We build 1/14 scale construction machines and sell them through specialist model dealers; their customers run them on club sites and at shows. The range lacks a compact loader, so we request a design for a radio-controlled hydraulic tracked skid-steer loader with a clamshell bucket.

1. Volume is 300 a year. Factory cost should stay under 900 euros, so that dealers can sell at about 2,400. Tooling must pay for itself within the first year.
2. With the arms down it must fit a carton space 340 mm long, 165 mm wide and 170 mm high. Mass with oil and battery: 3.5 kg at most.
3. It lifts 0.5 kg from the ground to full height in 4 s or less, without tipping on a level floor.
4. It empties its bucket over a lorry side 130 mm high.
5. The clamshell opens far enough to take a 60 mm log.
6. It travels at 0.12 m/s or more, turns on the spot, and climbs and holds on a 15 degree ramp with its payload. It must not scratch hall floors.
7. It runs on the two-cell 7.4 V packs with T plugs that our dealers stock, for 0.3 h of mixed work at an average of 15 W.
8. It works with our ten-channel 2.4 GHz sender. If the signal is lost, all motion stops and a raised load stays up.
9. It works in dry sand and fine gravel. Rain and immersion are excluded.
10. The owner changes the battery and tops up the oil without tools. A dealer changes a track without removing a wheel, and exchanges the bucket with hand tools, because we want to sell other attachments later.

## Design

**What the loads ask for**

The payload weighs 4.9 N, but it sits far ahead of everything that lifts it, so levers matter more than strength. Three cases size the machine: lifting 0.5 kg through the whole travel, tipping with the bucket farthest forward, and driving up 15 degrees. For the ramp I take 3.5 kg all up: 3.5 × 9.81 × sin 15° = 8.9 N.

**Keeping the bucket close while it rises**

A single rear pivot is the simplest arm. With 205 mm from pivot to bucket pin, the pin swings 44 mm forward at half height. I use a four-bar instead: a 42 mm rear link and a 77 mm forward link guide each arm. The pin rises from 16 to about 226 mm and never moves more than about 26 mm forward.

With the bucket level, the payload is then at most 109 mm ahead of the front idler's axle. That asks for 0.5 × 109 = 54.5 kg·mm, so a 2.7 kg machine is stable if its centre of mass lies more than 20 mm behind that axle. Pump, valve and battery therefore go to the rear.

**Three cylinder pairs at 3 MPa**

Lift cylinders have a 6 mm bore: 3 × 28.3 = 85 N each, 170 N for the pair. On the ground their lever about the arm's instant centre is 39 mm, and the payload's is 243 mm, which gives 170 × 39 / 243 = 27 N at the load. It is lowest about 50 mm up, with the bucket level: 170 × 33 / 247 = 23 N. The payload takes 4.9 N, and the bucket and arms about 5 N. The 3 mm rod, taken as a plain column over the full 120 mm between pins, buckles at about 500 N.

Tilt cylinders raise their load by pulling, 127 N for the pair. Their lever is shortest at full dump: 127 × 4.0 = 510 N·mm. The payload held level needs 270, and the bucket about 130. Each hangs from a post on the arm's inner face. The post's 6 mm spigot is pressed through the arm and takes the bending: 85 N × 17.5 mm gives about 70 MPa.

The jaw pair has a 5 mm bore and pushes with 118 N to close. The lever is 7.7 mm and the teeth are 91 mm from the hinge, so they grip with 10 N. The stroke of 13.2 mm opens the jaw about 70 degrees, leaving 65 mm between the rear edge of its floor and the bucket's lower edge.

**One pump, three rotary valves**

A reversible pump for each circuit would need no spool valves. But motor, adapter, pump and cover in line measure 23.5 + 17 + 16.5 + 5 = 62 mm, and the hull is 69 mm wide inside. One set fills the bottom of the bay, so one pump feeds three valve spools.

The gears deliver 2π × 0.4² × 17 × 3 = 51 mm³ a turn, and need 3 × 51 / 2π = 24 N·mm at full pressure. A 25 W brushless motor drives them at 3,000 rpm. I expect about 100 ml a minute after leakage. Raising the arms takes 2.6 ml, so 3 s leaves a reserve.

Sliding spools would need a crank and link for each servo. Rotary spools sit in line with the servos' shafts, 14 mm apart for servos 12 mm wide. Opposite flutes balance the oil's side thrust, so the 0.2 N·m servo works mainly against one O-ring. In neutral the work ports are closed and a bypass returns the oil to the tank, so the pump does not run against its relief valve and drain the battery. The relief is a ball on a 1.5 mm seat, held by 5.4 N.

The spools are ground stainless with 0.01 mm of play in honed brass. The pump body and cover are 7075 aluminium. The depth of the gear pockets sets the end play of 0.03 mm. Pockets and bush seats are cut in one set-up, which keeps the gears centred in the pockets.

**Tracks that grip without marking the floor**

Metal links would scratch a hall floor and mean dozens of small pieces, so each track is one rubber belt on two aramid bands. Belts 40 mm wide on this hull would measure 166 mm across, over the limit. At 30 mm they measure 146 mm.

Sixteen sprocket teeth engage pockets in the belt, and a hole in each pocket lets sand out. At the cords' radius of 15.9 mm, 90 rpm gives 0.15 m/s. Each gearmotor's running torque of 0.15 N·m gives 9.4 N, 19 N for both. Turning loaded on the spot, with friction of 0.7, needs about 6 N a side. Two sealed bearings on the drive housing carry most of the belt's pull, which spares the gearbox.

The front idler turns on an eccentric axle with 2 mm of throw. Turned back, it frees 6.3 mm of belt for fitting. The belts overlap the arms by 3.5 mm. Moving them outward would lengthen the sprocket's overhang and widen the bucket, so a step 4.5 mm deep in each arm lets the treads pass, with 1 mm to spare sideways and 0.4 mm radially.

**Making 300 a year without dies**

The hull is laser-cut stainless sheet, mostly 1.5 mm, located by tabs and slots and then welded. A hull milled from solid would be mostly chips. Welding moves the holes, so the pivots are reamed in line afterwards. The rear frame is ferritic stainless, to hold the door's magnet.

Arms and links are milled aluminium, which keeps the raised mass low. The forks set the arm's 8 mm thickness: a 4 mm slot leaves two 2 mm cheeks. A saw cuts these slots, so each needs an open path for the disc. Cylinder barrels and heads are turned; their ports are milled against a master thread, so that they line up when screwed home.

The fourteen nylon shapes for trim, supports, teeth and runners would need fourteen injection moulds, so they are sintered. The belt has the one dedicated mould, and the same belt fits both sides.

**A bucket that comes off**

The bucket hooks over a bar on the coupler, and two 3 mm screw pins lock it. There is 0.35 mm of play behind the bar, and the lock holes are 0.5 mm over the pins, because two painted weldments must meet. Holes in the bucket's cheeks admit the screwdriver.

Loading brings the bucket down on the floor, where steel would scratch. With the arms down its steel therefore stays 1.5 mm up. The eight teeth are nylon, and so are four runners, bolted outside the bucket's cheeks and the jaw's sides where the two meet. They reach 1.2 mm lower than the steel, so on a flat floor they touch first, with the jaw open or shut. The teeth's straps are 3 mm thick, because nylon has about a tenth of the steel's strength. The runners slope up from their toes, which lets those on the bucket clear the treads at full dump.

**Hoses and wires**

Ten 3 mm hoses leave the valve for the cylinders. One jaw hose runs along each arm, and a junction block on the bucket splits them for the two jaw cylinders. That saves two hoses on the arms. The arm hoses pass through slots in the hull and bow behind the lift cylinders, where the arms' travel is taken up.

The battery feeds a board with a 15 A fuse and a resettable 2 A fuse for each track. The pump controller's 2 A regulator supplies the receiver and servos. Three stalled servos draw 1.8 A, which leaves little over.

**Assembly and service**

Pump, valve, tank and electronics go into the open hull, followed by nose and deck, tracks, cab, arms, bucket, and finally battery and rear door. The battery comes out through the magnet-held rear door. The oil filler stands up through the cab floor behind the cab door, and turns with two fingers.

**Check against the brief**

1. Cost: not costed. Laser-cut sheet, sintered trim, bought motors and a single belt mould serve it. Quotes must show whether it stays under 900 euros, and whether the mould pays for itself in the first year.
2. Size: met, about 305 × 151 × 153 mm over teeth, bolt heads and roof, in a space of 340 × 165 × 170 mm. Mass: budgeted at 2.7 kg, with the summed pieces nearer 3.0 kg; to be weighed.
3. Lift force: met, 23 N at the worst place against about 10 N. Lift time, about 3 s, and tipping: to be tested.
4. Dump height: met. The tooth tips clear 147 mm at 43 degrees of dump, and the lorry side is 130 mm high.
5. Log: met, 65 mm against 60, for logs up to 135 mm long, which fit between the jaw's sides. Longer ones meet the edges of the sides; how well they are held is to be tested.
6. Speed: 0.15 m/s at rated motor speed, to be confirmed under load. Climbing needs 8.9 N plus rolling drag from 19 N; to be tested. Holding on the ramp relies on gear drag, as there is no brake; to be tested with 8.9 / 2 × 15.9 = 71 N·mm on each gearmotor's shaft. If it creeps, the drives need a brake. Turning on the spot needs about 6 N of the 9.4 N a side; to be tested. Rubber treads spare the floor, but with the arms down the nylon teeth and runners lie only 0.3 mm above it and can drag sand along, so on hall floors the bucket must be carried raised; to be tested. In loading, the nylon touches the floor and keeps the steel 1.2 mm off it; whether it leaves marks, and its strength and wear in gravel, are to be tested.
7. Running time: 7.4 V × 0.8 Ah / 15 W = 0.39 h on paper; to be tested. Pack: drawn as two cells with a T plug, 55 × 28 × 11 mm; you must tell me whether your dealers stock that size.
8. Sender: the receiver has ten channels at 2.4 GHz, but that it understands your sender isn't shown; I need the sender's protocol to choose the type. Signal loss: missed. The receiver's failsafe stops the motors and centres the valves, but a raised load sinks past the spools; how slowly is to be tested. The brief wants it to stay up, so the lift and tilt lines need check valves that let oil back only under pump pressure. Their spools must open these lines to the tank in neutral, or pressure trapped there can hold the checks open; room and cost are to be worked out.
9. Sand: to be tested. The rollers' brass bushes have no seals, which must be added if grit jams or wears them.
10. Battery: met. Oil: met, with a filling bottle that has a thin spout. Track change: provided for by the eccentric, to be tried with the first belts. Bucket: met, though two jaw hoses must also be undone.

Weak spots I don't accept: the spools have no centring springs, so if power fails during lowering, the arms keep going down; the checks under 8 must stop them. The cylinders have no relief of their own against outside blows. A hand pressing on the raised and loaded bucket with over 23 − 10 = 13 N can take the lift cylinders past 3 MPa and burst a hose, so reliefs to the tank must sit between those checks and the cylinders. Their setting, room and cost are to be worked out.

One I accept: the pump comes out only after cab, tank, board, gearmotors and valve.

The model that follows still lacks the checks with their spools, and the reliefs. I hold its release for both, because they guard people.

design.py (build123d, millimetres) builds the pieces and their assembly, and ends with product, the parts list, where each made piece names the folder of its shop programs. Part 1 of 4:

FILE: design.py
"""1/14 radio-controlled hydraulic compact track loader with a clamshell bucket.

x forward, y left, z up; the origin lies on the floor under the sprocket axis.
Points with two numbers are (x, z) in the side view; a third number rounds that corner.
"""
import functools
from collections import defaultdict
from contextlib import contextmanager
from math import acos, atan2, cos, degrees, dist, pi, radians, sin, sqrt, tan

from build123d import *


def off(point, length, angle):
    """The point that lies length from another, at an angle."""
    return (point[0] + length * cos(radians(angle)), point[1] + length * sin(radians(angle)))


def heading(a, b):
    return degrees(atan2(b[1] - a[1], b[0] - a[0]))


def grid(xs, ys):
    return [(x, y) for x in xs for y in ys]


# Fits and threads. A screw in tapped sheet has only the sheet's thickness, 2.5 turns or more; the track frames' posts go into clinch nuts.
SIDES = {"left": 1, "right": -1}
PITCH = {1.6: 0.35, 2: 0.4, 2.5: 0.45, 3: 0.5, 4: 0.7, 6: 1}
CLEAR = {1.6: 1.8, 2: 2.3, 2.5: 2.8, 3: 3.3}
PILOT = {1.6: 1.3, 2: 1.65}  # thread-forming screws in plastics
FINE = 0.5  # pitch of the cylinder threads
PLAY = 0.04  # comes off a shaft that turns or slides
TIGHT = 0.04  # goes on a shaft that is pressed in
RELIEF_WIDTH = 0.8  # behind a turned thread
LEAD_IN = 60  # included angle of a chamfer that an O-ring slides over
RING_GROOVE, RING_ROOM = 1.4, 0.8  # length and radial room of the groove for a 1 mm O-ring
PIN, MAIN_PIN = 3, 4
SHEET, THIN, THICK = 1.5, 1, 2

# Linkage
TOWER_PIN, HEEL_PIN = (-53, 105.5), (-35, 143.5)
BRACKET_PIN, LUG_PIN = (72, 75.5), (-5, 81)
LIFT_FOOT, LIFT_EYE = (-41, 40.5), (-9, 107)
KNEE_PIN, COUPLER_PIN, CROSS_BAR = (108.5, 75), (125.5, 16), (120.5, 23)
TILT_EYE = off(COUPLER_PIN, 12.5, 53)  # 30 degrees of roll-back on the ground, 43 of dump at full height
JAW_HINGE, JAW_EYE, JAW_FOOT = (153, 57), (146.5, 66.5), (139, 11)
ARM_Y, TILT_Y, JAW_Y = 42.5, 21, 63.9
KEEPER = 7  # from a pin to the bolt of its keeper plate
LIFT_FOOT_KEEPER, LIFT_EYE_KEEPER, JAW_FOOT_KEEPER, JAW_EYE_KEEPER = 180, 113, 85, -25

# Hull
HULL_Y, TOWER_Y = 36, 49
BAY_Y = HULL_Y - SHEET
FLOOR_Z, SILL_Z = 20, 71.5
FLOOR_TOP = FLOOR_Z + SHEET
NOSE, NOSE_LEAN, NOSE_LENGTH = (108.5, FLOOR_Z), 14, 46
NOSE_TOP, NOSE_END = off(NOSE, NOSE_LENGTH, 90 + NOSE_LEAN), (86, SILL_Z)
BELLY, BELLY_SLOPE, BELLY_LENGTH = (-34, FLOOR_Z), 27, 36
TAIL, TAIL_LEAN, TAIL_HEIGHT = (-68, 36.5), 4.5, 63
DECK, DECK_SLOPE = (-10, 118.5), 13
BULKHEAD_FOOT = (9, SILL_Z)
ARCH, ARCH_R = (8, 31), 42.5
HOSE_SLOT = (-50, 73)
TRAY_Z = 87
TAB, TAB_PLAY = 6, 0.1  # the plates of the hull locate each other by tabs and slots
FLOOR_TABS, BELLY_TAB, TAIL_TABS, RAIL_TABS, SHELF_TABS, TRAY_TABS = (-22, 40, 98), 20, (7, 31, 55), (-13, -25), (-13, 0), (-57.5, -35.5)
CAB_BOLTS = [(20.5, 66.5), (62, 66.5)]
BRACKET_SCREWS = [(72, 68.7), (84, 68.7)]
NOSE_BOLTS, NOSE_BOLT_DEPTH = (7, 38), 5.5  # up the nose, and behind its face
STAND_SCREWS = grid((-9.5,), (-21, -5.5, 10, 21)) + grid((-2.5, 8), (-21, -5.5, 5.5, 21))
TANK_SCREWS = grid((99.5,), (-19, 19))
BELLY_BOLTS = grid((7.5, 30), (-20, 20))
DECK_BOLTS = grid((-5.5, -31.5), (-31.5, 31.5))
GRILLE, GRILLE_SIZE, GRILLE_HOLE = -18.5, (35, 55), (24.5, 45.5)
GRILLE_BOLTS = grid((GRILLE - 15, GRILLE + 15), (-18, 18))
EXHAUST, EXHAUST_D, FENDER = (-48, 17), 6, (172.5, 117)
STEPS, STEP_BOLTS, STEP_WIDTH, STEP_SHEET = (14.5, 34.5), (-11.5, 11.5), 30, 0.6
STEP_BOLT_UP, STEP_BOLT_DOWN = 3.8, -6.8
DOOR_HALF, DOOR_HEIGHT, DOOR_WALL, DOOR_GAP = 46, 64, 1.8, 0.7
DOOR_HINGES, DOOR_AXIS = (17, 53), (47.3, 1.3)
TAIL_LAMPS, AMBER_LAMP, DOOR_CATCH = grid((-33.5, 33.5), (48,)), (0, 48), (-36, 17)

# Undercarriage
TRACK_Y, BELT_WIDTH, CARCASS, TREAD = 58, 30, 3.2, 3.3
BELT_Z = CARCASS + TREAD
SPROCKET, SPROCKET_R, SPROCKET_TEETH, TOOTH = (0, 45), 14.6, 16, (2, 2.6, 1.6)  # the belt lies on the root circle; a tooth's height, root and tip
IDLER_R, TAIL_IDLER_R, ROLLER_R, WHEEL_HALF = 12.2, 11.5, 8.5, 2
IDLER, TAIL_IDLER = (97.5, BELT_Z + IDLER_R), (-18, BELT_Z + TAIL_IDLER_R)
ROLLERS = [(6.5 + 20 * k, BELT_Z + ROLLER_R) for k in range(4)]
TREADS, TREAD_PHASE, POCKET_PHASE = 27, {1: 0.1, -1: 0.6}, 0.7
POCKETS, POCKET = 2 * TREADS, (2.3, 3.2, 2.2)  # for the sprocket's teeth: depth, mouth and floor
GUIDE_HIGH, GUIDE_IN, GUIDE_OUT = 3, WHEEL_HALF + 0.3, 4.3  # two rows of lugs straddle the sprocket and the front idler, and run in the rollers' grooves
CORD_DEPTH, CORD_THICK, CORD_IN = 1.3, 0.4, 3  # a band of cords on each side of the pockets
FRAME_GAP = 19
FRAME_TOP, FRAME_SLOPE = (103, 25), 17
POSTS, POST, CLINCH_SHANK = [(25, 42), (25, 28), (57, 30)], 9, 4.2
MOUNT_BOLTS = [(87, 42), (66, 46), (45, 50)]
HOUSING_SCREWS = [off(SPROCKET, 16.3, 45 + 90 * k) for k in range(4)]
THROW, THROW_ANGLE, AXLE_D, AXLE_SPIGOT = 2, 120, 10, 5.6  # the eccentric axle of the front idler gives 6.3 mm of belt for fitting, and takes up 1.6
AXLE_PIVOT = off(IDLER, THROW, THROW_ANGLE)
HATCHES, HATCH_BOLTS = [(26.5, 42), (47, 36.3)], [(-3.8, 3.7), (3.8, -3.7)]
IDLER_COVER_BOLTS = [(81.8, 27.5), (81.8, 15), (92.5, 13.5)]
CAP_BOLTS = [off((0, 0), 7.75, 36 * k) for k in range(10)]
MOTOR_FACE_Y, MOTOR_SCREWS = 44.5, [(-8.5, 0), (8.5, 0)]  # 25 mm gearmotor: two M3 holes 17 apart
MOTOR_TAGS = {"plus": 9, "minus": -9}  # solder tags on its back

# Arms
ARM_HALF, SLOT, EYE = 4, 4, 3.8
LINK_HALF, LINK_RIM = 5.8, 0.5
TUBE, TUBE_D, TUBE_BORE = (-47.7, 134), 10, 6
TUBE_BOLTS = [off(TUBE, 6.4, a) for a in (27, 105, 207)]
AUX_BOLT, AUX_PORT, AUX_Y = (101.5, 87.7), (112, 93.5), 34.3
CLIPS = [((-9, 130), -38), ((52, 99.5), -18), ((86, 88), -4)]  # the last one leads the jaw hose into its nipple
CLIP_SCREW = 6.6
TREAD_ROOM, TREAD_STEP = 21.1, 4.5  # radius about the eccentric's pivot, and depth, of the step in each arm that the treads run through
FOOT, POST_SPIGOT, POST_TIGHT, POST_D, AUX_WALL = 12, 6, 0.025, 7.5, 3

# Coupler and bucket
RIB, RIB_GAP, COUPLER_BAR = 3, 4.4, 4
BUCKET_X, BUCKET_HALF, BUCKET_TOP = 149, 70.3, 58
HOOK_BAR, TIE_BAR, LOCK_PIN, HOOK_Y = (144.5, 39), (145, 27), (146.2, 17), 11
HOOK_PLAY = 0.35  # behind the coupler's bar: room for the scatter of two weldments and their paint
LUG, LUG_NOSE, LUG_TIP, LUG_TAPER = 4, 140.5, 1, 25  # the lock lugs find the gaps between the ribs from 1.7 aside
JAW_HALF, JAW_SCREW = 68.5, (161, 47)
EDGE_X, GROUND, NYLON_Z = 207.5, 1.5, 0.3  # the bucket's steel lies higher than its nylon teeth and runners, which touch the floor first
RUNNER_TOES, RUNNER_BOLTS = {"bucket": (162.8, -1), "jaw": (164, 1)}, [(5, 8), (9.5, 8)]  # where each runner's toe lies, and which way the rest of it points
TEETH = [17.7 * (k - 3.5) for k in range(8)]
TOOTH_SCREWS, TOOTH_STRAP = (197.7, 203.3), 3
JUNCTION_Z, JUNCTION_PORTS, JUNCTION_SCREWS = 51.5, (-2.9, 2.9), (-4, 4)

# Cab
CAB_Y = 29.5
CAB_FOOT, CAB_LEAN = (83, 72), 17
CAB_BROW = off(CAB_FOOT, 63, 90 + CAB_LEAN)
CAB_REAR = [(10, 72), (-8.5, 117), (0, 147.5)]
ROOF_CROWN, ROOF_SEAM, ROOF_SLOPE, ROOF_PANEL = (22, 151.5), (42.7, 151.4), 11, 31
ROOF_FRONT = off(ROOF_SEAM, ROOF_PANEL, -ROOF_SLOPE)
ROOF_SCREWS, VISOR_SCREW = [(16.5, 148), (56.5, 145.6)], (69.3, 141.3)
ROOF_START, BROW_SEAM, CREST_SCREW = 5, 28.5, (2.2, 145)
BACK_SCREWS, FLOOR_SCREWS = [(4.5, 94), (-3.5, 120)], [(23.5, 75), (62, 75)]
RAIL_SCREWS = [off(off(CAB_FOOT, v, 90 + CAB_LEAN), 2.6, 180 + CAB_LEAN) for v in (45, 6)]
RAIL_WIRE, RAIL_BEND, RAIL_HOLE = 1.5, 2.5, 1.7
RAIL = [RAIL_SCREWS[0], (79, 117), (89, 86), RAIL_SCREWS[1]]
MESH_WINDOW = [(16.5, 85), (73, 85), (56.5, 140.5), (8, 140.5), (4, 128)]
MESH_BOLTS, MESH_PITCH, MESH_BAR = [(18, 87), (70.3, 87), (55, 138.5), (9.5, 138.5)], 4.2, 0.9
SKYLIGHT, SKYLIGHT_BOLTS, PANEL_BOLTS = (12, 0), grid((1.8, 22.2), (-17, 17)), grid((7.5,), (-23.3, 23.3))
REAR_PANE_BOLTS = grid((-18, 18), (8, 26))
PANE_HINGES, PANE_AXIS, PANE_RIM, PANE_BULGE = (13, 47), (25, 2.2), 1.2, 6
WIPER_BOLT, WIPER_POST, PANE_HANDLE, WORK_LAMPS = (0, 8), 7.5, (-21.8, 36), grid((-23, 23), (7,))
PANE_MAGNET, MAGNET = (-18.6, 26), (4, 2)  # a pair of magnets holds the cab door shut with 4 N

# Cylinders: bore, tube, head, length between the pins when shut, stroke
CYLINDERS = {"Lift": (6, 8, 10, dist(LIFT_FOOT, LIFT_EYE), 46), "Tilt": (6, 8, 10, 50.1, 23), "Jaw": (5, 7, 9, 43, 13.2)}
BAR = 30  # relief pressure
ROD, BASE_WIDTH, BASE_PORT, BORE_START, PISTON, PISTON_RING, EYE_REACH, ROD_THREAD = 3, 6, 4.6, 8.2, 3.4, 1.4, 5.2, 3
HEAD_GRIP, HEAD_STOP, HEAD_PORT, HEAD_TOP, COLLAR, TUBE_NOSE = 4.9, 0.2, 2.4, 9.4, 0.8, 1.3
GLAND_THREAD, GLAND_NOSE, SEAL_FLOOR = 2.4, 3.6, 4.9  # depths under the top of the head
BARB_REACH, PORT_FLAT, BANJO_SEAT = 7.8, 0.8, 2.6
BANJOS = {3: (4.8, 2.7, 8.5, 1.4), 4: (6, 3.2, 10.5, 2.2)}  # by thread and hose: height, height and reach of the barb, bore

# Pump, valve, tank and electrics
PUMP_UP, PUMP_HIGH, PUMP_HALF = 16.5, 15, 12
GEAR_MODULE, GEAR_TEETH, GEAR_WIDTH, GEAR_BACKLASH, PUMP_SHAFT, GEAR_SEAT, END_PLAY = 0.4, 17, 3, 0.03, 2.97, 3.02, 0.03
GEAR_GAP = GEAR_MODULE * GEAR_TEETH
PUMP_BODY, PUMP_COVER, ADAPTER, ADAPTER_Y = 16.5, 5, 17, 9
PUMP_SCREWS, PUMP_DOWELS, PUMP_FEET, PUMP_MOTOR_SCREWS = grid((-8.5, 8.5), (-12.3, 5.5)), [(10.2, -8.7), (-10.2, 1.9)], (-3, 5), [(-8, 0), (8, 0)]
PUMP_BOSS, BUSH, LIP_SEAL, DOWEL = (10.5, 3.5), (5, 3), (8, 3), (2, 8)  # diameter and length
PUMP_PORT, RELIEF, RELIEF_SEAT, RELIEF_SCREW = 4.2, (-4.3, -12.5), 0.8, 10
SPRING_D, SPRING_BORE, RELIEF_SPRING, SPRING_FREE, SPRING_COILS = 2.8, 2, 6, 8, 6  # 2.7 N/mm and 5.4 N on the 1.5 seat: 30 bar, and 11 bar more for each turn of the screw
VALVE, VALVE_SIZE, SPOOLS = (-34, 71.5), (55, 16, 22), {"jaw": -14, "tilt": 0, "lift": 14}
SPOOL_D, SPOOL_FIT, SPOOL_LENGTH, FLUTE, TONGUE, SERVO_HUB = 8, 0.01, 19.4, (1.2, 1), 1.6, (2.4, 7.3)
SPOOL_SEAL, WORK_PORTS, PORT_OFFSET, PORT_DRILLING = -1.8, -8.3, 3.5, 2.9
PORT_SWIVEL = 40  # the fittings of the work ports point towards the slot that their hoses leave by
GALLERIES, LINK_X = {"tank": (2, -4.5), "pressure": (-2.6, -12.1), "bypass": (0, -16.8)}, 22  # height and depth in the block
VALVE_POSTS, VALVE_POST = grid((-24, 24), (-4,)), 12
RISER_X, SHELF_Z = VALVE[0] + THIN + VALVE_POST, 96.5
SERVO_SCREWS = (-8.5, 19.5)  # micro servo: holes 28 apart
TANK_X, TANK_DEPTH, TANK_HALF, TANK_HEIGHT = 67, 28, 28, 30.5  # 24 ml
FILLER, FILLER_HIGH, TANK_PORT_X = (72, -8), 21, 88  # the filler stands up through the cab's floor, just inside its door
TANK_PORTS, LID_SCREWS, GASKET = {"suction": -23, "return": 17}, grid((-25.5, 0, 25.5), (2.4, 28.1)), 0.5
BOARD, BOARD_SIZE, BOARD_THICKNESS, BOARD_RISE = (32, 0), (34, 48), 1.6, 5
BOARD_SCREWS = grid((-4.5,), (-6.6, 6.6)) + grid((12,), (-7.5, 7.5))
BATTERY_X, T_PLUG, T_PLUG_SIZE = -46.5, (-64, 71.9), (13.4, 7.6)
RECEIVER, RECEIVER_SIZE, SERVO_PLUG = (-18.5, -6, SHELF_Z + 7), (44, 21, 8.8), (14, 2.4, 7.8)
SOCKETS, SOCKET_DEPTH = [2.54 * k for k in range(-3, 4)], 6
BOARD_PLUGS = {"battery": (-11, 15.5), "pump": (-11, -15.5), "sound": (11.5, 0), "left track": (11.5, 15), "right track": (11.5, -15),
               "left work lamp": (3, 18.5), "right work lamp": (3, -18.5), "left tail lamp": (-3.5, 18.5), "right tail lamp": (-3.5, -18.5)}

# Faces that pieces are mounted on
NOSE_FACE = Plane((NOSE[0], 0, NOSE[1]), (0, 1, 0), (cos(radians(NOSE_LEAN)), 0, sin(radians(NOSE_LEAN))))
BELLY_FACE = Plane((BELLY[0], 0, BELLY[1]), (-cos(radians(BELLY_SLOPE)), 0, sin(radians(BELLY_SLOPE))), (-sin(radians(BELLY_SLOPE)), 0, -cos(radians(BELLY_SLOPE))))
TAIL_FACE = Plane((TAIL[0], 0, TAIL[1]), (0, -1, 0), (-cos(radians(TAIL_LEAN)), 0, sin(radians(TAIL_LEAN))))
DECK_FACE = Plane((DECK[0], 0, DECK[1])).rotated((0, -DECK_SLOPE, 0))
ROOF_FACE = Plane((ROOF_SEAM[0], 0, ROOF_SEAM[1])).rotated((0, ROOF_SLOPE, 0))
CAB_FACE = Plane((CAB_FOOT[0], 0, CAB_FOOT[1]), (0, 1, 0), (cos(radians(CAB_LEAN)), 0, sin(radians(CAB_LEAN))))
VISOR_FACE = Plane((CAB_BROW[0], 0, CAB_BROW[1]), (0, 1, 0), (ROOF_FRONT[1] - 3 - CAB_BROW[1], 0, CAB_BROW[0] - ROOF_FRONT[0]))
BACK_FACE = Plane((CAB_REAR[1][0], 0, CAB_REAR[1][1]), (0, -1, 0), (CAB_REAR[1][1] - CAB_REAR[2][1], 0, CAB_REAR[2][0] - CAB_REAR[1][0]))
VALVE_FACE = Plane((VALVE[0], 0, VALVE[1]), (0, 1, 0), (1, 0, 0))


# ---------------------------------------------------------------- Features

Cut = Mode.SUBTRACT
features = {}  # for each piece, the holes, turned profiles, threads and slits that the shop cuts
noting = []


def piece(build):
    """Builds a piece once, and keeps the list of its machined features."""
    @functools.cache
    @functools.wraps(build)
    def built(*sizes):
        noting.append([])
        part = build(*sizes)
        features[id(part)] = noting.pop()
        return part
    return built


def face_of(edges):
    face = Face(Wire(edges))
    return face if face.normal_at().Z > 0 else -face


def round_corner(before, corner, after, r):
    """Start, middle and end of the arc that rounds a corner."""
    a, b = (before - corner).normalized(), (after - corner).normalized()
    half = acos(a.dot(b)) / 2
    return corner + a * (r / tan(half)), corner + (a + b).normalized() * (r / sin(half) - r), corner + b * (r / tan(half))


def joined(corners, closed=True):
    """Lines from corner to corner, and the arcs at them."""
    edges = []
    for k, corner in enumerate(corners):
        if (k or closed) and (corner[0] - corners[k - 1][-1]).length > 1e-6:
            edges.append(Edge.make_line(corners[k - 1][-1], corner[0]))
        if len(corner) == 3:
            edges.append(Edge.make_three_point_arc(*corner))
    return edges


def outline(*points):
    """A closed outline through points; a third number rounds that corner."""
    spots = [Vector(p[0], p[1]) for p in points]
    return face_of(joined([round_corner(spots[k - 1], spots[k], spots[(k + 1) % len(spots)], p[2]) if len(p) > 2 else (spots[k],) for k, p in enumerate(points)]))


def box(x0, x1, y0, y1, r=0):
    return outline(*[(x, y, r) if r else (x, y) for x, y in ((x0, y0), (x1, y0), (x1, y1), (x0, y1))])


def disc(at, d):
    return Face(Wire.make_circle(d / 2, Plane(Vector(*at))))


def wrap(*circles):
    """The arcs of a line drawn anticlockwise round circles (x, y, r)."""
    normals = [heading(a, b) - degrees(acos((a[2] - b[2]) / dist(a[:2], b[:2]))) for a, b in zip(circles, circles[1:] + circles[:1])]
    return [(c, normals[k - 1], (normals[k] - normals[k - 1]) % 360) for k, c in enumerate(circles)]


def wrapped(*circles):
    return face_of(joined([[Vector(off(c, c[2], start + turn * f)) for f in (0, 0.5, 1)] for c, start, turn in wrap(*circles)]))


def slot(a, b, width):
    return wrapped((*a, width / 2), (*b, width / 2))


def folded(points, t, r):
    """The section of a bent sheet: one face follows the points, the metal lies to their left, r is the inside radius."""
    near, far, last = [], [], len(points) - 1
    for k, p in enumerate(points):
        into, out = heading(points[max(k - 1, 0)], points[max(k, 1)]), heading(points[min(k, last - 1)], points[min(k + 1, last)])
        turn = (out - into + 180) % 360 - 180
        q = off(p, t / cos(radians(turn / 2)), into + turn / 2 + 90)
        near.append((*p, r + t * (turn > 0)) if 0 < k < last else p)
        far.append((*q, r + t * (turn < 0)) if 0 < k < last else q)
    return outline(*near, *far[::-1])


def layer(faces, z0, z1, plane=Plane.XY, mode=Mode.ADD):
    """Extrudes faces from z0 to z1 over a plane."""
    faces = faces if isinstance(faces, list) else faces.faces()
    extrude([plane.offset(z0) * f for f in faces], z1 - z0, dir=plane.z_dir, mode=mode)


def holes(points, d, depth, z=0, plane=Plane.XY, kind="drill", through=True, pitch=None, way=-1, sink=0, cone=90):
    """Holes at points of a plane, from the height z. kind: drill, flat (flat bottom), ream, tap or pilot (printed); sink and cone: the chamfer at the mouth."""
    tools = []
    for p in points:
        at, along = plane.from_local_coords((p[0], p[1], z)), plane.z_dir * way
        step = pitch or PITCH.get(d) if kind == "tap" else 0
        tools.append(Solid.make_cylinder(d / 2, depth, Plane(at, z_dir=along)))
        if not through and kind in ("drill", "tap"):
            core, deep = (d - step) / 2, depth + 2 * step
            if step:
                tools.append(Solid.make_cylinder(core, deep, Plane(at, z_dir=along)))
            tools.append(Solid.make_cone(core, 0, core / tan(radians(59)), Plane(at + along * deep, z_dir=along)))
        if sink:
            tools.append(Solid.make_cone(sink / 2, 0, sink / 2 / tan(radians(cone / 2)), Plane(at, z_dir=along)))
        noting[-1].append(dict(kind=kind, at=tuple(at), along=tuple(along), d=d, depth=depth, through=through, pitch=step, sink=sink, cone=cone))
    add(tools, mode=Cut)


def tapped(points, d, depth, z=0, plane=Plane.XY, **more):
    holes(points, d, depth, z, plane, "tap", **more)


def reamed(points, d, depth, z=0, plane=Plane.XY, **more):
    holes(points, d, depth, z, plane, "ream", **more)


def sunk(points, d, depth, z=0, plane=Plane.XY, **more):
    holes(points, d, depth, z, plane, "flat", through=False, **more)


def piloted(points, d, depth, z=0, plane=Plane.XY, **more):
    holes(points, PILOT[d], depth, z, plane, "pilot", **more)


def turned(*profile):
    """Revolves a profile of (diameter, z), z rising."""
    points = [(d / 2, z) for d, z in profile]
    revolve(Plane.XZ * outline((0, points[0][1]), *points, (0, points[-1][1])), Axis.Z)
    noting[-1].append(dict(kind="profile", points=profile))


def threaded(d, tip, end, pitch=None):
    noting[-1].append(dict(kind="thread", d=d, pitch=pitch or PITCH[d], tip=tip, end=end))


def stud(d, shoulder, tip, pitch=None):
    """The profile of a threaded end, with its relief and chamfer, in rising z."""
    p, way = pitch or PITCH[d], 1 if tip > shoulder else -1
    root, relief = round(d - 1.3 * p, 2), shoulder + way * RELIEF_WIDTH
    threaded(d, tip, relief, p)
    return [(root, shoulder), (root, relief), (d, relief), (d, tip - way * 0.3), (d - 0.6, tip)][::way]


def slit(a, b, d, width):
    """A fork's gap in the middle plane, cut by a disc of diameter d on its way from a to b."""
    layer([slot(a, b, d)], -width / 2, width / 2, mode=Cut)
    noting[-1].append(dict(kind="slit", path=(a, b), d=d, width=width))


def other_hand(part):
    """The features of a piece, for its mirror image about the XY plane."""
    flip = lambda v: (v[0], v[1], -v[2])
    noting[-1].extend({**f, "at": flip(f["at"]), "along": flip(f["along"])} if "at" in f else f for f in features[id(part)])
    return part


def facing(angle, at=(0, 0)):
    """A plane through a point of the sketch that faces along an angle of the sketch; its x is the sketch's normal."""
    return Plane((*at, 0), (0, 0, 1), (*off((0, 0), 1, angle), 0))


def plate(shape, t, cut=(), tap=(), ream=(), drill=()):
    """A flat piece about its middle plane, with cut-outs and with holes as (points, diameter)."""
    with BuildPart() as part:
        layer(shape, -t / 2, t / 2)
        if cut:
            layer(list(cut), -t, t, mode=Cut)
        for kind, groups in (("tap", tap), ("ream", ream), ("drill", drill)):
            for points, d in groups:
                holes(points, d, t, t / 2, kind=kind)
    return part.part


def clear(points, d):
    return [disc(p, CLEAR[d]) for p in points]


CENTRE = [(0, 0)]


# ---------------------------------------------------------------- Hull

def tail(z):
    """The front face of the rear frame at a height."""
    return (TAIL[0] + SHEET / cos(radians(TAIL_LEAN)) + (z - TAIL[1]) * tan(radians(TAIL_LEAN)), z)


def behind_nose(up, depth):
    return off(off(NOSE, up, 90 + NOSE_LEAN), depth, 180 + NOSE_LEAN)


def tabs(origin, angle, spots, v0, v1, play=0):
    """Tabs, or with play their slots, at spots along a line, from v0 to v1 to its left."""
    corner, half = (lambda u, v: off(off(origin, u, angle), v, angle + 90)), TAB / 2 + play
    return [outline(corner(u - half, v0), corner(u + half, v0), corner(u + half, v1), corner(u - half, v1)) for u in spots]


def tail_tabs():
    return tabs(TAIL, 90 - TAIL_LEAN, TAIL_TABS, -SHEET - 0.5, 0)


@piece
def make_hull_side():
    shape = outline(NOSE, (*NOSE_TOP, 7), NOSE_END, (*BULKHEAD_FOOT, 2), (*DECK, 1), off(DECK, 43, 180 + DECK_SLOPE), tail(104), tail(TAIL[1]), (*BELLY, 3)) + disc(TOWER_PIN, 14) + tail_tabs()
    hose_way = slot(off(HOSE_SLOT, 6.5, 90), off(HOSE_SLOT, 6.5, -90), 12)
    slots = [*tabs((0, FLOOR_Z), 0, FLOOR_TABS, -1, SHEET, TAB_PLAY), *tabs(BELLY, 180 - BELLY_SLOPE, [BELLY_TAB], -SHEET, 1, TAB_PLAY), *tabs((0, TRAY_Z), 0, TRAY_TABS, 0, SHEET, TAB_PLAY),
             *tabs((0, SILL_Z), 0, SHELF_TABS, -SHEET, TAB_PLAY, TAB_PLAY), *tabs(DECK, DECK_SLOPE, RAIL_TABS, -THIN - SHEET - TAB_PLAY, -THIN, TAB_PLAY)]
    return plate(shape, SHEET, cut=[hose_way, disc(SPROCKET, 25.5), *slots, *clear(CAB_BOLTS + BRACKET_SCREWS + [behind_nose(v, NOSE_BOLT_DEPTH) for v in NOSE_BOLTS], 2)],
                 tap=[(HOUSING_SCREWS + MOUNT_BOLTS, 2)], ream=[([TOWER_PIN], MAIN_PIN), ([LIFT_FOOT], PIN)], drill=[(POSTS, CLINCH_SHANK)])


@piece
def make_floor():
    with BuildPart() as part:
        layer(folded([off(BELLY, BELLY_LENGTH, 180 - BELLY_SLOPE), BELLY, (NOSE[0] - 1.9, FLOOR_Z)], SHEET, SHEET), -BAY_Y, BAY_Y, Plane.XZ)
        layer(tabs((0, 0), 0, FLOOR_TABS, -HULL_Y, HULL_Y), FLOOR_Z, FLOOR_TOP)
        layer(tabs((0, 0), 0, [BELLY_TAB], -HULL_Y, HULL_Y), -SHEET, 0, BELLY_FACE)
        layer(clear(STAND_SCREWS + TANK_SCREWS, 2.5) + [disc(p, 2) for p in grid((77, 87), (-15, 15))], FLOOR_Z, FLOOR_TOP, mode=Cut)
        layer(clear([(PUMP_UP + u, ADAPTER_Y - ADAPTER / 2) for u in PUMP_FEET], 2.5), -SHEET, 0, BELLY_FACE, Cut)
        tapped(BELLY_BOLTS, 2, SHEET, 0, BELLY_FACE)
    return part.part


@piece
def make_tower_plate():
    shape = outline(tail(TAIL[1]), (-10, TAIL[1]), (-10, SILL_Z), (-31.5, SILL_Z, 17), (-43.5, 114, 8), (*tail(114), 8)) - disc(ARCH, 2 * ARCH_R) + tail_tabs()
    return plate(shape, SHEET, tap=[([off(LIFT_FOOT, KEEPER, LIFT_FOOT_KEEPER)], 1.6)], ream=[([TOWER_PIN], MAIN_PIN), ([LIFT_FOOT], PIN)])


HINGE_HOLES = grid((5,), (-2.5, 2.5))  # along a leaf from the knuckle, and along the pin


@piece
def make_rear_frame():  # ferritic stainless, so that the door's magnet holds on it
    half = TOWER_Y + SHEET
    shape = outline((-half, 0), (half, 0), (half, TAIL_HEIGHT), (31, TAIL_HEIGHT), (31, 5, 3), (-31, 5, 3), (-31, TAIL_HEIGHT), (-half, TAIL_HEIGHT))
    slots = [face for s in SIDES.values() for y0, y1 in ((BAY_Y - TAB_PLAY, HULL_Y + TAB_PLAY), (TOWER_Y, half + 1)) for face in tabs((0, 0), 90, TAIL_TABS, s * y0, s * y1, TAB_PLAY)]
    return plate(shape, SHEET, cut=slots, tap=[([(DOOR_AXIS[0] - u, h + v) for h in DOOR_HINGES for u, v in HINGE_HOLES], 1.6)])


@piece
def make_fender():
    arc = FENDER[0], sum(FENDER) / 2, FENDER[1]
    with BuildPart() as part:
        ends = [[Vector(off(ARCH, r, a)) for a in angles] for r, angles in ((ARCH_R, arc), (ARCH_R + THIN, arc[::-1]))]
        layer(face_of(joined(ends)), -(TOWER_Y - HULL_Y) / 2, (TOWER_Y - HULL_Y) / 2)
    return part.part


@piece
def make_tower_foot():  # ties the bottom of the tower plate to the hull, beside the lift cylinder's pin
    return plate(box(LIFT_FOOT[0] + 2.7, ARCH[0] - ARCH_R + 0.6, 0, TOWER_Y + SHEET - HULL_Y), THIN)


@piece
def make_shelf():
    return plate(outline((-19, 0), (17, 0), (17, 1.5), (-10, TOWER_Y - HULL_Y), (-19, TOWER_Y - HULL_Y)) + tabs((0, 0), 0, SHELF_TABS, -SHEET, 1), SHEET)


RAIL_WIDTH = 6


@piece
def make_deck_rail():  # tabbed on both edges, so that it fits either side
    down = heading(DECK, BULKHEAD_FOOT)
    corner = off(DECK, THIN / sin(radians(DECK_SLOPE - down)), down)
    with BuildPart() as part:
        layer(folded([off(corner, 36, down), corner, off(corner, 37.5, 180 + DECK_SLOPE)], SHEET, SHEET), -RAIL_WIDTH / 2, RAIL_WIDTH / 2, Plane.XZ)
        layer(tabs((0, 0), 0, RAIL_TABS, -RAIL_WIDTH / 2 - SHEET, RAIL_WIDTH / 2 + SHEET), -THIN - SHEET, -THIN, DECK_FACE)
        tapped([(u, 0) for u, y in DECK_BOLTS if y > 0], 2, SHEET, -THIN, DECK_FACE)
    return part.part


@piece
def make_rear_sill():
    return plate(box(-52, -38, -BAY_Y, BAY_Y), SHEET)


@piece
def make_exhaust():
    with BuildPart() as part:
        layer(disc((0, 0), EXHAUST_D) - disc((0, 0), EXHAUST_D - 2 * THIN), 0, 11)
    return part.part


@piece
def make_battery_tray():
    return plate(box(BATTERY_X - 14.5, BATTERY_X + 14.5, -BAY_Y, BAY_Y) + tabs((0, 0), 0, TRAY_TABS, -HULL_Y, HULL_Y), THIN)


@piece
def make_right_link_bracket():
    with BuildPart() as part:
        layer(box(67, 89.5, 66.5, 71), HULL_Y - ARM_Y, ARM_Y - HULL_Y)
        layer(outline((67, 66.5), (89.5, 66.5), (89.5, 73.5, 1.5), (74.5, 80.5, 5), (67, 80.5, 5)), -ARM_HALF, ARM_HALF)
        slit((55, 87), (100, 87), 32, SLOT)
        reamed([BRACKET_PIN], PIN, 2 * ARM_HALF, ARM_HALF)
        tapped(BRACKET_SCREWS, 2, 4, HULL_Y - ARM_Y, way=1, through=False)
    return part.part


@piece
def make_left_link_bracket():
    with BuildPart() as part:
        add(mirror(other_hand(make_right_link_bracket()), Plane.XY, mode=Mode.PRIVATE))
    return part.part


@piece
def make_nose_plate():
    low, high, start = 4.2, 41, BAY_Y - 2 * THIN
    with BuildPart() as part:
        layer(folded([NOSE, NOSE_TOP, NOSE_END], THIN, 6), -BAY_Y + 0.2, BAY_Y - 0.2, Plane.XZ)
        for s in (-1, 1):
            layer([box(s * start, s * HULL_Y, low - 1, high + 1), *(box(s * (start - 1), s * HULL_Y, v, v + 1) for v in (low - 1, high))], -2, 1, NOSE_FACE, Cut)
            across = Plane(NOSE_FACE.origin, NOSE_FACE.x_dir, -NOSE_FACE.y_dir)
            layer(folded([(s * (start - 1), 0), (s * BAY_Y, 0), (s * BAY_Y, -9)][::-s], THIN, THIN), -high, -low, across)
            tapped([behind_nose(v, NOSE_BOLT_DEPTH) for v in NOSE_BOLTS], 2, THIN, -s * BAY_Y, Plane.XZ, way=s)
        tapped([(y, v + dv) for v in STEPS for y in STEP_BOLTS for dv in (STEP_BOLT_UP, STEP_BOLT_DOWN)], 1.6, THIN, 0, NOSE_FACE)
    return part.part


ON_NOSE = Plane((0, 0, 0), (0, 0, 1), (-1, 0, 0))  # x out of the nose, y up it


@piece
def make_step():
    tread = Plane((0, 0, 0), (1, 0, 0), (0, cos(radians(NOSE_LEAN)), sin(radians(NOSE_LEAN))))
    with BuildPart() as part:
        layer(folded([(0, 6), (0, 0), off((0, 0), 9.5, -NOSE_LEAN)], STEP_SHEET, STEP_SHEET), -STEP_WIDTH / 2, STEP_WIDTH / 2, ON_NOSE)
        layer(box(-STEP_WIDTH, STEP_WIDTH, 3, 8) - box(-STEP_WIDTH / 2, STEP_WIDTH / 2, 0, 6, 1.5), -1, 1, mode=Cut)
        layer([disc((3.3 * (k - 3.5), -v), 1.6) for k in range(8) for v in (4.2, 7.2)], -1, 1, tread, Cut)
        holes([(y, STEP_BOLT_UP) for y in STEP_BOLTS], CLEAR[1.6], STEP_SHEET, STEP_SHEET)
    return part.part


@piece
def make_step_stay():
    with BuildPart() as part:
        layer(folded([off((0, 0), 9.5, -NOSE_LEAN), (0, 0), (0, -9)], STEP_SHEET, STEP_SHEET), -STEP_WIDTH / 2, STEP_WIDTH / 2, ON_NOSE)
        layer(outline((-9, -10), (9, -10), (7.5, -6.8, 1), (-7.5, -6.8, 1)), -1, 1, mode=Cut)
        layer(box(-STEP_WIDTH, STEP_WIDTH, -11, -6) - box(-STEP_WIDTH / 2, STEP_WIDTH / 2, -9, 0, 1.5), -1, 1, mode=Cut)
        holes([(y, STEP_BOLT_DOWN) for y in STEP_BOLTS], CLEAR[1.6], STEP_SHEET, STEP_SHEET)
    return part.part


@piece
def make_belly_cover():
    with BuildPart() as part:
        layer(box(1.5, 35, -33, 33, 4), 0, 4.2)
        fillet(part.edges().group_by(Axis.Z)[-1], 3)
        for y in (-24, -15, -5, 5, 15, 24):
            loft([Plane.XY.offset(z) * slot((5.2, y), (31.3, y), w) for z, w in ((4, 3.4), (5, 1.4))])
        layer(box(11, 26.5, -29, 29, 2), 0, 2.4, mode=Cut)
        sunk(BELLY_BOLTS, 6.2, 2.3, 5)
        holes(BELLY_BOLTS, CLEAR[2], 2.7, 2.7)
    return part.part


@piece
def make_deck_plate():
    opening = box(GRILLE - GRILLE_HOLE[0] / 2 + 1.5, GRILLE + GRILLE_HOLE[0] / 2 - 1.5, -21, 21, 2)
    return plate(box(-37, -0.7, -34.2, 34.2, 1), THIN, cut=[opening, *clear(DECK_BOLTS, 2)], tap=[(GRILLE_BOLTS, 1.6)])


def grille_box(size, less=0, r=3):
    return box(GRILLE - size[0] / 2 + less, GRILLE + size[0] / 2 - less, -size[1] / 2 + less, size[1] / 2 - less, r)


@piece
def make_grille_frame():
    with BuildPart() as part:
        layer(grille_box(GRILLE_SIZE, r=4), 0, 4.2)
        fillet(part.edges().group_by(Axis.Z)[-1], 2)
        layer(grille_box(GRILLE_HOLE), 0, 5, mode=Cut)
        layer(grille_box(GRILLE_HOLE, -1), 0, 1, mode=Cut)
        layer([slot(p, off(p, 3, 0 if p[0] > GRILLE else 180), 4.8) for p in GRILLE_BOLTS], 2.8, 5, mode=Cut)
        holes(GRILLE_BOLTS, 2, 2.8, 2.8)
    return part.part


@piece
def make_louvre():
    with BuildPart() as part:
        layer([outline((x, 0), (x + 1.1, 0), (x - 0.2, 3.2), (x - 1.3, 3.2)) for x in (GRILLE - 9.6 + 2.7 * k for k in range(8))], -22, 22, Plane.XZ)
        layer(grille_box(GRILLE_HOLE, 0.2) - grille_box(GRILLE_HOLE, 1.2, 2), 0, 3.2)
        layer(grille_box(GRILLE_HOLE, -0.8) - grille_box(GRILLE_HOLE, 1.2, 2), 0, 1)
    return part.part


def door_body(wall):
    """The rear door's skin, or with a wall the room inside it."""
    top, half, base = DOOR_HEIGHT - wall, DOOR_HALF - wall, DOOR_GAP - wall
    section = outline((base, 0.5 + wall), (12 - wall, 0.5 + wall, 8.5 - wall), (12 - wall, 26 - wall / 2, 2), (9.8 - wall, 29 - wall / 2, 2), (9.8 - wall, 35 + wall / 2, 2),
                      (11 - wall, 37 + wall / 2, 2), (11 - wall, top, 5 - wall), (base, top))
    with BuildPart() as part:
        layer(section, -half, half, ON_NOSE)
        layer(outline((-half, base), (half, base), (half, 12.2 - wall, 5 - wall), (-half, 12.2 - wall, 5 - wall)), -70, 1, Plane.XZ, Mode.INTERSECT)
        layer(box(-half, half, 0.5 + wall, top, 4 - wall), -5, 15, mode=Mode.INTERSECT)
    return part.part


def lamp_shape(at, less=0):
    return box(at[0] - 6.5 + less, at[0] + 6.5 - less, at[1] - 10 + less, at[1] + 10 - less, 2.5 - less)


@piece
def make_rear_door():
    with BuildPart() as part:
        add(door_body(0))
        layer([lamp_shape(p, -0.5) for p in TAIL_LAMPS] + [box(-7.5, 7.5, AMBER_LAMP[1] - 5, AMBER_LAMP[1] + 5, 2)], 9, 12)
        add(door_body(DOOR_WALL), mode=Cut)
        for h in DOOR_HINGES:
            layer(box(DOOR_HALF - 5.5, DOOR_HALF - 1, h - 5, h + 5), 3.5, 9.5)
            piloted([(h + v, DOOR_AXIS[1] + u) for u, v in HINGE_HOLES], 1.6, 5.5, DOOR_HALF, Plane.YZ)
        holes(TAIL_LAMPS, 3.1, 4, 12)
        holes([(DOOR_CATCH[0], DOOR_CATCH[1] + v) for v in (-2.5, 2.5)], CLEAR[1.6], 3, 12)
    return part.part


@piece
def make_lamp_bezel():
    with BuildPart() as part:
        layer(lamp_shape((0, 0)) - lamp_shape((0, 0), 1), 0, 1.6)
    return part.part


@piece
def make_tail_lens():
    with BuildPart() as part:
        layer(lamp_shape((0, 0), 1.15), 0, 3)
        fillet(part.edges().group_by(Axis.Z)[-1], 1)
        layer([box(-6, 6, y - 0.25, y + 0.25) for y in (-4, 4)], 2.7, 3, mode=Cut)
        sunk(CENTRE, 3.4, 1.9, way=1)
    return part.part


@piece
def make_amber_lens():
    with BuildPart() as part:
        layer(box(-6.5, 6.5, -4, 4, 1.5), 0, 2.6)
        fillet(part.edges().group_by(Axis.Z)[-1], 1)
    return part.part


# ---------------------------------------------------------------- Undercarriage

def belt_wheels(grow=0):
    return (*SPROCKET, SPROCKET_R + grow), (*TAIL_IDLER, TAIL_IDLER_R + grow), (*IDLER, IDLER_R + grow)


def along_belt(count, grow=0, shift=0):
    """Evenly spaced points on the belt, each with the angle of its outward normal."""
    arcs, spans = wrap(*belt_wheels(grow)), []
    for (c, start, turn), (after, _, _) in zip(arcs, arcs[1:] + arcs[:1]):
        leave = off(c, c[2], start + turn)
        spans.append((radians(turn) * c[2], lambda s, c=c, a=start: (off(c, c[2], a + degrees(s / c[2])), a + degrees(s / c[2]))))
        spans.append((dist(leave, off(after, after[2], start + turn)), lambda s, p=leave, a=start + turn: (off(p, s, a + 90), a)))
    total, spots = sum(length for length, _ in spans), []
    for k in range(count):
        s = (k + shift) * total / count
        for length, spot in spans:
            if s < length:
                spots.append(spot(s))
                break
            s -= length
    return spots


def belt_spots(count, shift, grow=0):
    """Points at a depth in the belt, evenly spaced on the cords, which keep their length as the belt bends."""
    return [(off(p, grow - CORD_DEPTH, a), a) for p, a in along_belt(count, CORD_DEPTH, shift)]


def tooth_phase():
    """The angle of a pocket in the middle of those that lie on the sprocket."""
    angles = [a for p, a in belt_spots(POCKETS, POCKET_PHASE) if abs(dist(p, SPROCKET) - SPROCKET_R) < 1e-6]
    return angles[len(angles) // 2]


def belt_band(inside, outside):
    return wrapped(*belt_wheels(outside)) - wrapped(*belt_wheels(inside))


def cord_band():
    return belt_band(CORD_DEPTH - CORD_THICK / 2, CORD_DEPTH + CORD_THICK / 2)


@functools.cache
def guide_lug(way):
    """One guide lug, x outward and z across; its tip is eased to lead the wheels in."""
    with BuildPart() as part:
        layer(outline((0.6, way * GUIDE_IN), (-1.5, way * GUIDE_IN), (-GUIDE_HIGH, way * (GUIDE_IN + 0.4)), (-GUIDE_HIGH, way * (GUIDE_OUT - 0.3)), (-1.5, way * GUIDE_OUT), (0.6, way * GUIDE_OUT)), -2, 2, Plane.XZ)
        layer(outline((0.6, -1.55), (0.6, 1.55), (-GUIDE_HIGH, 0.85), (-GUIDE_HIGH, -0.85)), -5, 5, mode=Mode.INTERSECT)
    return part.part


@functools.cache
def tread_block(way):
    """One block of the tread, x outward and z across, with its six ribs."""
    ribs = [(TREAD - 0.06 * k - drop, 1.6 + 2.2 * k + z) for k in range(6) for drop, z in ((0.2, 0), (0, 0.25), (0, 1.95))]
    with BuildPart() as part:
        layer(outline(*[(x, way * z) for x, z in [(-1, 1), *ribs, (TREAD - 1, BELT_WIDTH / 2), (-1, BELT_WIDTH / 2)]]), -4, 4, Plane.XZ)
        layer(outline((-1, -3.6), (TREAD, -2.3), (TREAD, 2.3), (-1, 3.6)), -20, 20, mode=Mode.INTERSECT)
    return part.part

@piece
def make_track_belt():  # drawn and moulded as it lies on the wheels, not as the round ring that it is off them
    put = lambda shape, spots: [Pos(*p) * Rot(0, 0, a) * shape for p, a in spots]
    (deep, mouth, floor), pockets = POCKET, belt_spots(POCKETS, POCKET_PHASE)
    with BuildPart() as part:
        layer(belt_band(0, CARCASS), -BELT_WIDTH / 2, BELT_WIDTH / 2)
        add([block for way, phase in TREAD_PHASE.items() for block in put(tread_block(way), belt_spots(TREADS, phase, CARCASS))])
        layer(put(outline((-0.3, -mouth / 2), (deep, -floor / 2), (deep, floor / 2), (-0.3, mouth / 2)), pockets), -WHEEL_HALF - 0.2, WHEEL_HALF + 0.2, mode=Cut)
        layer(put(box(deep - 0.5, CARCASS + 0.5, -0.9, 0.9), pockets), -0.8, 0.8, mode=Cut)  # lets dirt out of the pocket
        add([lug for way in (-1, 1) for lug in put(guide_lug(way), belt_spots(POCKETS, POCKET_PHASE - 0.5))])
        for way in (-1, 1):
            layer(cord_band(), way * CORD_IN, way * BELT_WIDTH / 2, mode=Cut)
    return part.part


@piece
def make_belt_cord():
    with BuildPart() as part:
        layer(cord_band(), 0, BELT_WIDTH / 2 - CORD_IN)
    return part.part


@piece
def make_mount_plate():
    shape = wrapped((-1, SPROCKET[1], 19), (8, 25, 4), (92, 25, 4), (89, 42, 4))
    return plate(shape, THICK, cut=[disc(SPROCKET, 25.5), *clear(HOUSING_SCREWS + MOUNT_BOLTS, 2), *clear(POSTS, 3)])


def frame_shape():
    return outline((101.5, 11, 2), (104.5, 22, 2), (*FRAME_TOP, 1), (*off(FRAME_TOP, 86, 180 - FRAME_SLOPE), 4), (18, 24.7, 15), (-23, 24.7, 4.5), (-23, 11, 4.5))


def hatch_bolts():
    return [off(c, dist((0, 0), p), heading((0, 0), p) - FRAME_SLOPE) for c in HATCHES for p in HATCH_BOLTS]


@piece
def make_outer_frame():
    return plate(frame_shape(), SHEET, cut=[disc(AXLE_PIVOT, AXLE_SPIGOT + 0.2), *clear(ROLLERS + [TAIL_IDLER], 3)], tap=[(hatch_bolts() + IDLER_COVER_BOLTS, 1.6)])


@piece
def make_inner_frame():
    return plate(frame_shape(), SHEET, cut=clear(ROLLERS + [TAIL_IDLER] + POSTS, 3), tap=[([AXLE_PIVOT], 2)])


@piece
def make_frame_top():
    return plate(box(21, 82, 0, FRAME_GAP - 0.3), THIN)


@piece
def make_hatch_cover():
    return plate(box(-5.8, 5.8, -5.6, 5.6, 2), THIN, cut=clear(HATCH_BOLTS, 1.6))


@piece
def make_idler_cover():
    return plate(outline((79, 12.5, 2), (87.5, 12.7, 5), (92.5, 10.8, 3), (101, 13, 1), (103.7, 22.5, 1), (101, 24.7, 1), (79, 31, 3)), THIN, cut=clear(IDLER_COVER_BOLTS, 1.6))


def wheel(r, middle_rim=False):
    """A double wheel whose groove takes the belt's guide lugs; a third rim runs between their rows."""
    root = 2 * (r - GUIDE_HIGH - 0.4)
    half = [(2 * r, WHEEL_HALF), (root, WHEEL_HALF)] * middle_rim + [(root, GUIDE_OUT + 0.3), (2 * r, GUIDE_OUT + 0.3), (2 * r, 7), (2 * r - 1, 7.5), (8, 7.5), (8, FRAME_GAP / 2 - 0.15)]
    with BuildPart() as part:
        turned(*[(d, -z) for d, z in half[::-1]], *half)
        reamed(CENTRE, 5, FRAME_GAP - 0.3, FRAME_GAP / 2 - 0.15, sink=5.5)
    return part.part


@piece
def make_roller():
    return wheel(ROLLER_R)


@piece
def make_rear_idler():
    return wheel(TAIL_IDLER_R, middle_rim=True)


@piece
def make_axle_bush():
    d, half = 5 - PLAY, FRAME_GAP / 2
    with BuildPart() as part:
        turned((d - 0.5, -half), (d, -half + 0.25), (d, half - 0.25), (d - 0.5, half))
        holes(CENTRE, 3.2, FRAME_GAP, half)
    return part.part


@piece
def make_front_idler():
    half = [(2 * IDLER_R, WHEEL_HALF - 0.4), (2 * IDLER_R - 0.8, WHEEL_HALF), (AXLE_D + 2.5, WHEEL_HALF), (AXLE_D + 2.5, FRAME_GAP / 2 - 0.15)]
    with BuildPart() as part:
        turned(*[(d, -z) for d, z in half[::-1]], *half)
        reamed(CENTRE, AXLE_D, FRAME_GAP - 0.3, FRAME_GAP / 2 - 0.15, sink=AXLE_D + 0.6)
    return part.part


@piece
def make_idler_axle():  # under the idler cover, a peg key turns it until the belt is tight, and its screw clamps it to the inner frame
    d, half, pivot = AXLE_D - PLAY, FRAME_GAP / 2, (THROW, 0)
    end = half + SHEET - 0.1
    with BuildPart() as part:
        turned((d - 0.6, -half), (d, -half + 0.3), (d, end))
        layer(disc((0, 0), 2 * d) - disc(pivot, AXLE_SPIGOT), half, end, mode=Cut)
        layer(box(THROW - 0.55, THROW + 0.55, -d, d), end - 0.8, end, mode=Cut)
        sunk([pivot], 4.1, 2.2, end)
        holes([pivot], CLEAR[2], end + half, end)
    return part.part


def sprocket_shape():
    high, root, tip = TOOTH
    flank = [(SPROCKET_R - 0.05, root / 2, 1.05), (SPROCKET_R + high - 0.05, tip / 2, 0.6)]
    tooth = [(x, -y, r) for x, y, r in flank] + flank[::-1]
    return outline(*[(*off(off((0, 0), x, a), y, a + 90), r) for a in (360 * k / SPROCKET_TEETH for k in range(SPROCKET_TEETH)) for x, y, r in tooth])


@piece
def make_sprocket():
    rim = 2 * (SPROCKET_R + TOOTH[0])
    with BuildPart() as part:
        turned((18.4, -9.5), (19, -9.2), (19, -WHEEL_HALF), (rim, -WHEEL_HALF), (rim, WHEEL_HALF), (19, WHEEL_HALF), (19, 8))
        reamed(CENTRE, 4, 17.5, 8)
        sunk(CENTRE, 10.5, 7.6, -9.5, way=1)
        holes(CENTRE, 11.99, 7, -9.5, kind="bore", way=1, through=False, sink=12.6)  # two bearings 8 x 12 x 3.5, pressed in by their outer rings
        layer(disc((0, 0), rim + 2) - sprocket_shape(), -WHEEL_HALF, WHEEL_HALF, mode=Cut)
        tapped(CAP_BOLTS, 1.6, 3.2, 8, through=False)
        tapped([(4, 0)], 2, 7.8, 9.5, facing(90))  # set screw on the motor shaft's flat
    return part.part


@piece
def make_hub_cap():
    with BuildPart() as part:
        turned((19, 0), (19, 1.2), (18.4, 1.5), (11.8, 1.5), (11.8, 2), (11, 2.4))
        holes(CAP_BOLTS, CLEAR[1.6], 1.5, 1.5)
    return part.part


@piece
def make_drive_housing():
    with BuildPart() as part:
        turned((37.5, 0), (37.5, 2), (27.5, 2), (27.5, 9), (26.5, 9.5), (9.3, 9.5), (9.3, 10.5), (7.99, 10.5), (7.99, 17.2), (7.4, 17.5))  # the bearings' inner rings slide on
        holes(CENTRE, 4.5, 17.5, 17.5)
        holes(CENTRE, 25.2, 6.5, kind="bore", way=1, through=False)
        sunk(CENTRE, 7.1, 9.1, way=1)
        holes([(x - SPROCKET[0], z - SPROCKET[1]) for x, z in HOUSING_SCREWS], CLEAR[2], 2, 0, way=1)
        holes(MOTOR_SCREWS, CLEAR[3], 3, 9.5, sink=6.72)
    return part.part


# ---------------------------------------------------------------- Arms and links

def clip_screw(at, angle):
    return off(at, CLIP_SCREW, angle + 90)


@piece
def make_right_arm():
    shape = outline((-35, 149), (-19, 148, 30), (17, 119.6, 14), (99.7, 92.3, 10), (107.5, 91.7, 1), (116.3, 76, 12), (123.5, 28, 10), (130, 19.5, 4), (130, 11.5, 4), (120, 11.5, 4), (117.2, 19, 8),
                    (114, 30, 20), (99.5, 74.7, 28), (2.6, 106.5, 12), (-1.4, 81), (-8.6, 81), (-6.8, 99.9, 2.5), (-14.6, 103.1, 4), (-18.7, 125.5, 22), (-37, 138.6)) + disc(HEEL_PIN, 11.2) + disc(LUG_PIN, 7.4)
    knee = outline((67.5, 97, 2), (65, 91.5, 2), (79, 79), (79, 0), (140, 0), (140, 97))
    gusset = outline((37.5, 107, 2), (36, 101.8, 2), (14, 101), (14, 70), (-45, 70), (-45, 155), (15, 155), (16, 117))
    pads = [outline((-17, 141, 1.5), (-8, 128, 15), (-4, 112.5, 2), (18, 111, 2)), slot(off((49.5, 99.6), 2, -18), off((49.5, 99.6), 2, 162), 4.2)]
    with BuildPart() as part:
        layer(shape, -ARM_HALF, ARM_HALF - 0.5)
        layer([*(shape & knee).faces(), *(shape & gusset).faces()], 0, ARM_HALF)
        layer(pads, 0, ARM_HALF + 0.5)
        layer(disc(AXLE_PIVOT, 2 * TREAD_ROOM), ARM_HALF - TREAD_STEP, ARM_HALF, mode=Cut)
        for pin, angle in ((LIFT_EYE, 195), (LUG_PIN, -45)):
            slit(off(pin, 30, angle), off(pin, 10.2, angle), 28, SLOT)
        reamed([HEEL_PIN], MAIN_PIN, 2 * ARM_HALF, ARM_HALF)
        reamed([LIFT_EYE, LUG_PIN, COUPLER_PIN], PIN, 2 * ARM_HALF, ARM_HALF)
        for point, d, seat, depth in ((AUX_BOLT, 2, 4.5, 1.5), (CROSS_BAR, 2.5, 4.8, 3)):
            sunk([point], seat, depth, ARM_HALF)
            holes([point], CLEAR[d], 2 * ARM_HALF, ARM_HALF)
        sunk([COUPLER_PIN], 4.8, 2, ARM_HALF)
        sunk([KNEE_PIN], 7.5, 1.5, ARM_HALF)
        reamed([KNEE_PIN], POST_SPIGOT, 2 * ARM_HALF, -ARM_HALF, way=1, sink=POST_SPIGOT + 0.6)
        tapped([off(LIFT_EYE, KEEPER, LIFT_EYE_KEEPER)], 1.6, 2, ARM_HALF)
        tapped([clip_screw(*c) for c in CLIPS], 1.6, 3.3, -ARM_HALF, way=1, through=False)
        tapped(CENTRE, 3, 4.4, 5.6, facing(90, HEEL_PIN))
    return part.part


@piece
def make_left_arm():
    with BuildPart() as part:
        add(mirror(other_hand(make_right_arm()), Plane.XY, mode=Mode.PRIVATE))
    return part.part


@piece
def make_arm_foot():
    with BuildPart() as part:
        layer(outline((123.3, 29, 1), (130, 19.5, 4), (130, 11.5, 4), (120, 11.5, 4), (117.2, 19, 8), (114.3, 29, 1)), -FOOT / 2, FOOT / 2)
        reamed([COUPLER_PIN], PIN, FOOT, FOOT / 2)
        holes([CROSS_BAR], CLEAR[2.5], FOOT, FOOT / 2)
    return part.part


FOOT_Y = ARM_Y - ARM_HALF - FOOT


@piece
def make_cross_bar():  # ties the feet of the arms
    with BuildPart() as part:
        turned((6, -FOOT_Y), (6, FOOT_Y))
        for way in (-1, 1):
            tapped(CENTRE, 2.5, 5, -way * FOOT_Y, way=way, through=False)
    return part.part


LINK_LENGTH = dist(BRACKET_PIN, LUG_PIN)


@piece
def make_forward_link():
    with BuildPart() as part:
        layer(slot((0, 0), (LINK_LENGTH, 0), 7), -EYE / 2, EYE / 2)
        for z in (-EYE / 2, EYE / 2 - 0.5):
            layer(box(6.5, LINK_LENGTH - 6.5, -1.9, 1.9, 1.6), z, z + 0.5, mode=Cut)
        reamed([(0, 0), (LINK_LENGTH, 0)], PIN, EYE, EYE / 2)
        tapped(CENTRE, 2, 2.5, 3.5, facing(-90))
        tapped(CENTRE, 2, 2.5, 3.5, facing(90, (LINK_LENGTH, 0)))
    return part.part


@piece
def make_rear_link():
    back = [(-38.5, 148.3), (-52, 142.5, 3), (-57.5, 134, 4), (-58.6, 124, 15), (-58.6, 105.5)]
    shape = outline((-47.4, 105.5), (-44.5, 126.5, 10), (-32.5, 137), *back) + disc(TOWER_PIN, 11.4) + disc(HEEL_PIN, 13)
    way, gap, saw = heading(TUBE, HEEL_PIN), 2 * ARM_HALF + 0.3, 40
    mouth = off(HEEL_PIN, 13, way)
    with BuildPart() as part:
        layer(shape, -LINK_HALF, LINK_HALF)
        slit(off(mouth, 30, way + 90), off(mouth, 30, way - 90), saw, gap)
        for a, b in zip(back, back[1:]):  # the cheeks stand proud of the web all down its back
            run = heading(a, b)
            a, b = (off(p, saw / 2 - LINK_RIM, run - 90) for p in (a, b))
            slit(off(a, -8, run), off(b, 4, run), saw, gap)
        reamed([TOWER_PIN, HEEL_PIN], MAIN_PIN, 2 * LINK_HALF, LINK_HALF)
        reamed([TUBE], 8, 2 * LINK_HALF, LINK_HALF, sink=8.6)
        for way in (-1, 1):
            tapped(TUBE_BOLTS, 1.6, 3.7, -way * LINK_HALF, way=way, through=False)
        tapped(CENTRE, 3, 4.5, 5.7, facing(-10, TOWER_PIN))
    return part.part


@piece
def make_cross_tube():
    inner, end = ARM_Y - LINK_HALF, ARM_Y + LINK_HALF - 0.3
    half = [(TUBE_D, inner), (8 + TIGHT, inner), (8 + TIGHT, end - 0.5), (7.4, end)]
    with BuildPart() as part:
        turned(*[(d, -z) for d, z in half[::-1]], *half)
        holes(CENTRE, TUBE_BORE, 2 * end, end, kind="stock")
    return part.part


@piece
def make_tube_cap():
    arc = lambda r, middle, way: [Vector(off(TUBE, r, middle + 50 * k * way)) for k in (-1, 0, 1)]
    vents = [face_of(joined([arc(3.2, middle, 1), arc(2.4, middle, -1)])) for middle in (105, 285)]
    return plate(wrapped(*[(*p, 2) for p in TUBE_BOLTS]) + disc(TUBE, 10.6), THIN, cut=vents + clear(TUBE_BOLTS, 1.6))


POST_LENGTH = ARM_Y - ARM_HALF - TILT_Y - BASE_WIDTH / 2 - 0.1


@piece
def make_tilt_post():  # its spigot is pressed through the arm and carries the bending; the bolt only keeps it there
    end, spigot, seat = POST_LENGTH + BASE_WIDTH + 0.2, POST_SPIGOT + POST_TIGHT, 1.7 - 2 * ARM_HALF
    with BuildPart() as part:
        turned((spigot - 0.6, seat), (spigot, seat + 0.5), (spigot, 0), (POST_D, 0), (POST_D, POST_LENGTH), (MAIN_PIN - PLAY, POST_LENGTH), (MAIN_PIN - PLAY, end - 0.3), (MAIN_PIN - 0.6, end), *stud(2, end, end + 3.6))
        tapped(CENTRE, 3, 5.1, seat, way=1, through=False)
    return part.part


@piece
def make_right_aux_bracket():
    with BuildPart() as part:
        layer(box(98, AUX_PORT[0], 85, 90.3, 1), -3, 0)
        layer(box(AUX_PORT[0] - AUX_WALL, AUX_PORT[0], 86.5, 98), -8.7, 0)
        tapped([AUX_BOLT], 2, 3, -3, way=1)
        tapped([(AUX_Y - ARM_Y + ARM_HALF, 0)], 6, AUX_WALL, 0, facing(0, AUX_PORT), pitch=FINE)
    return part.part
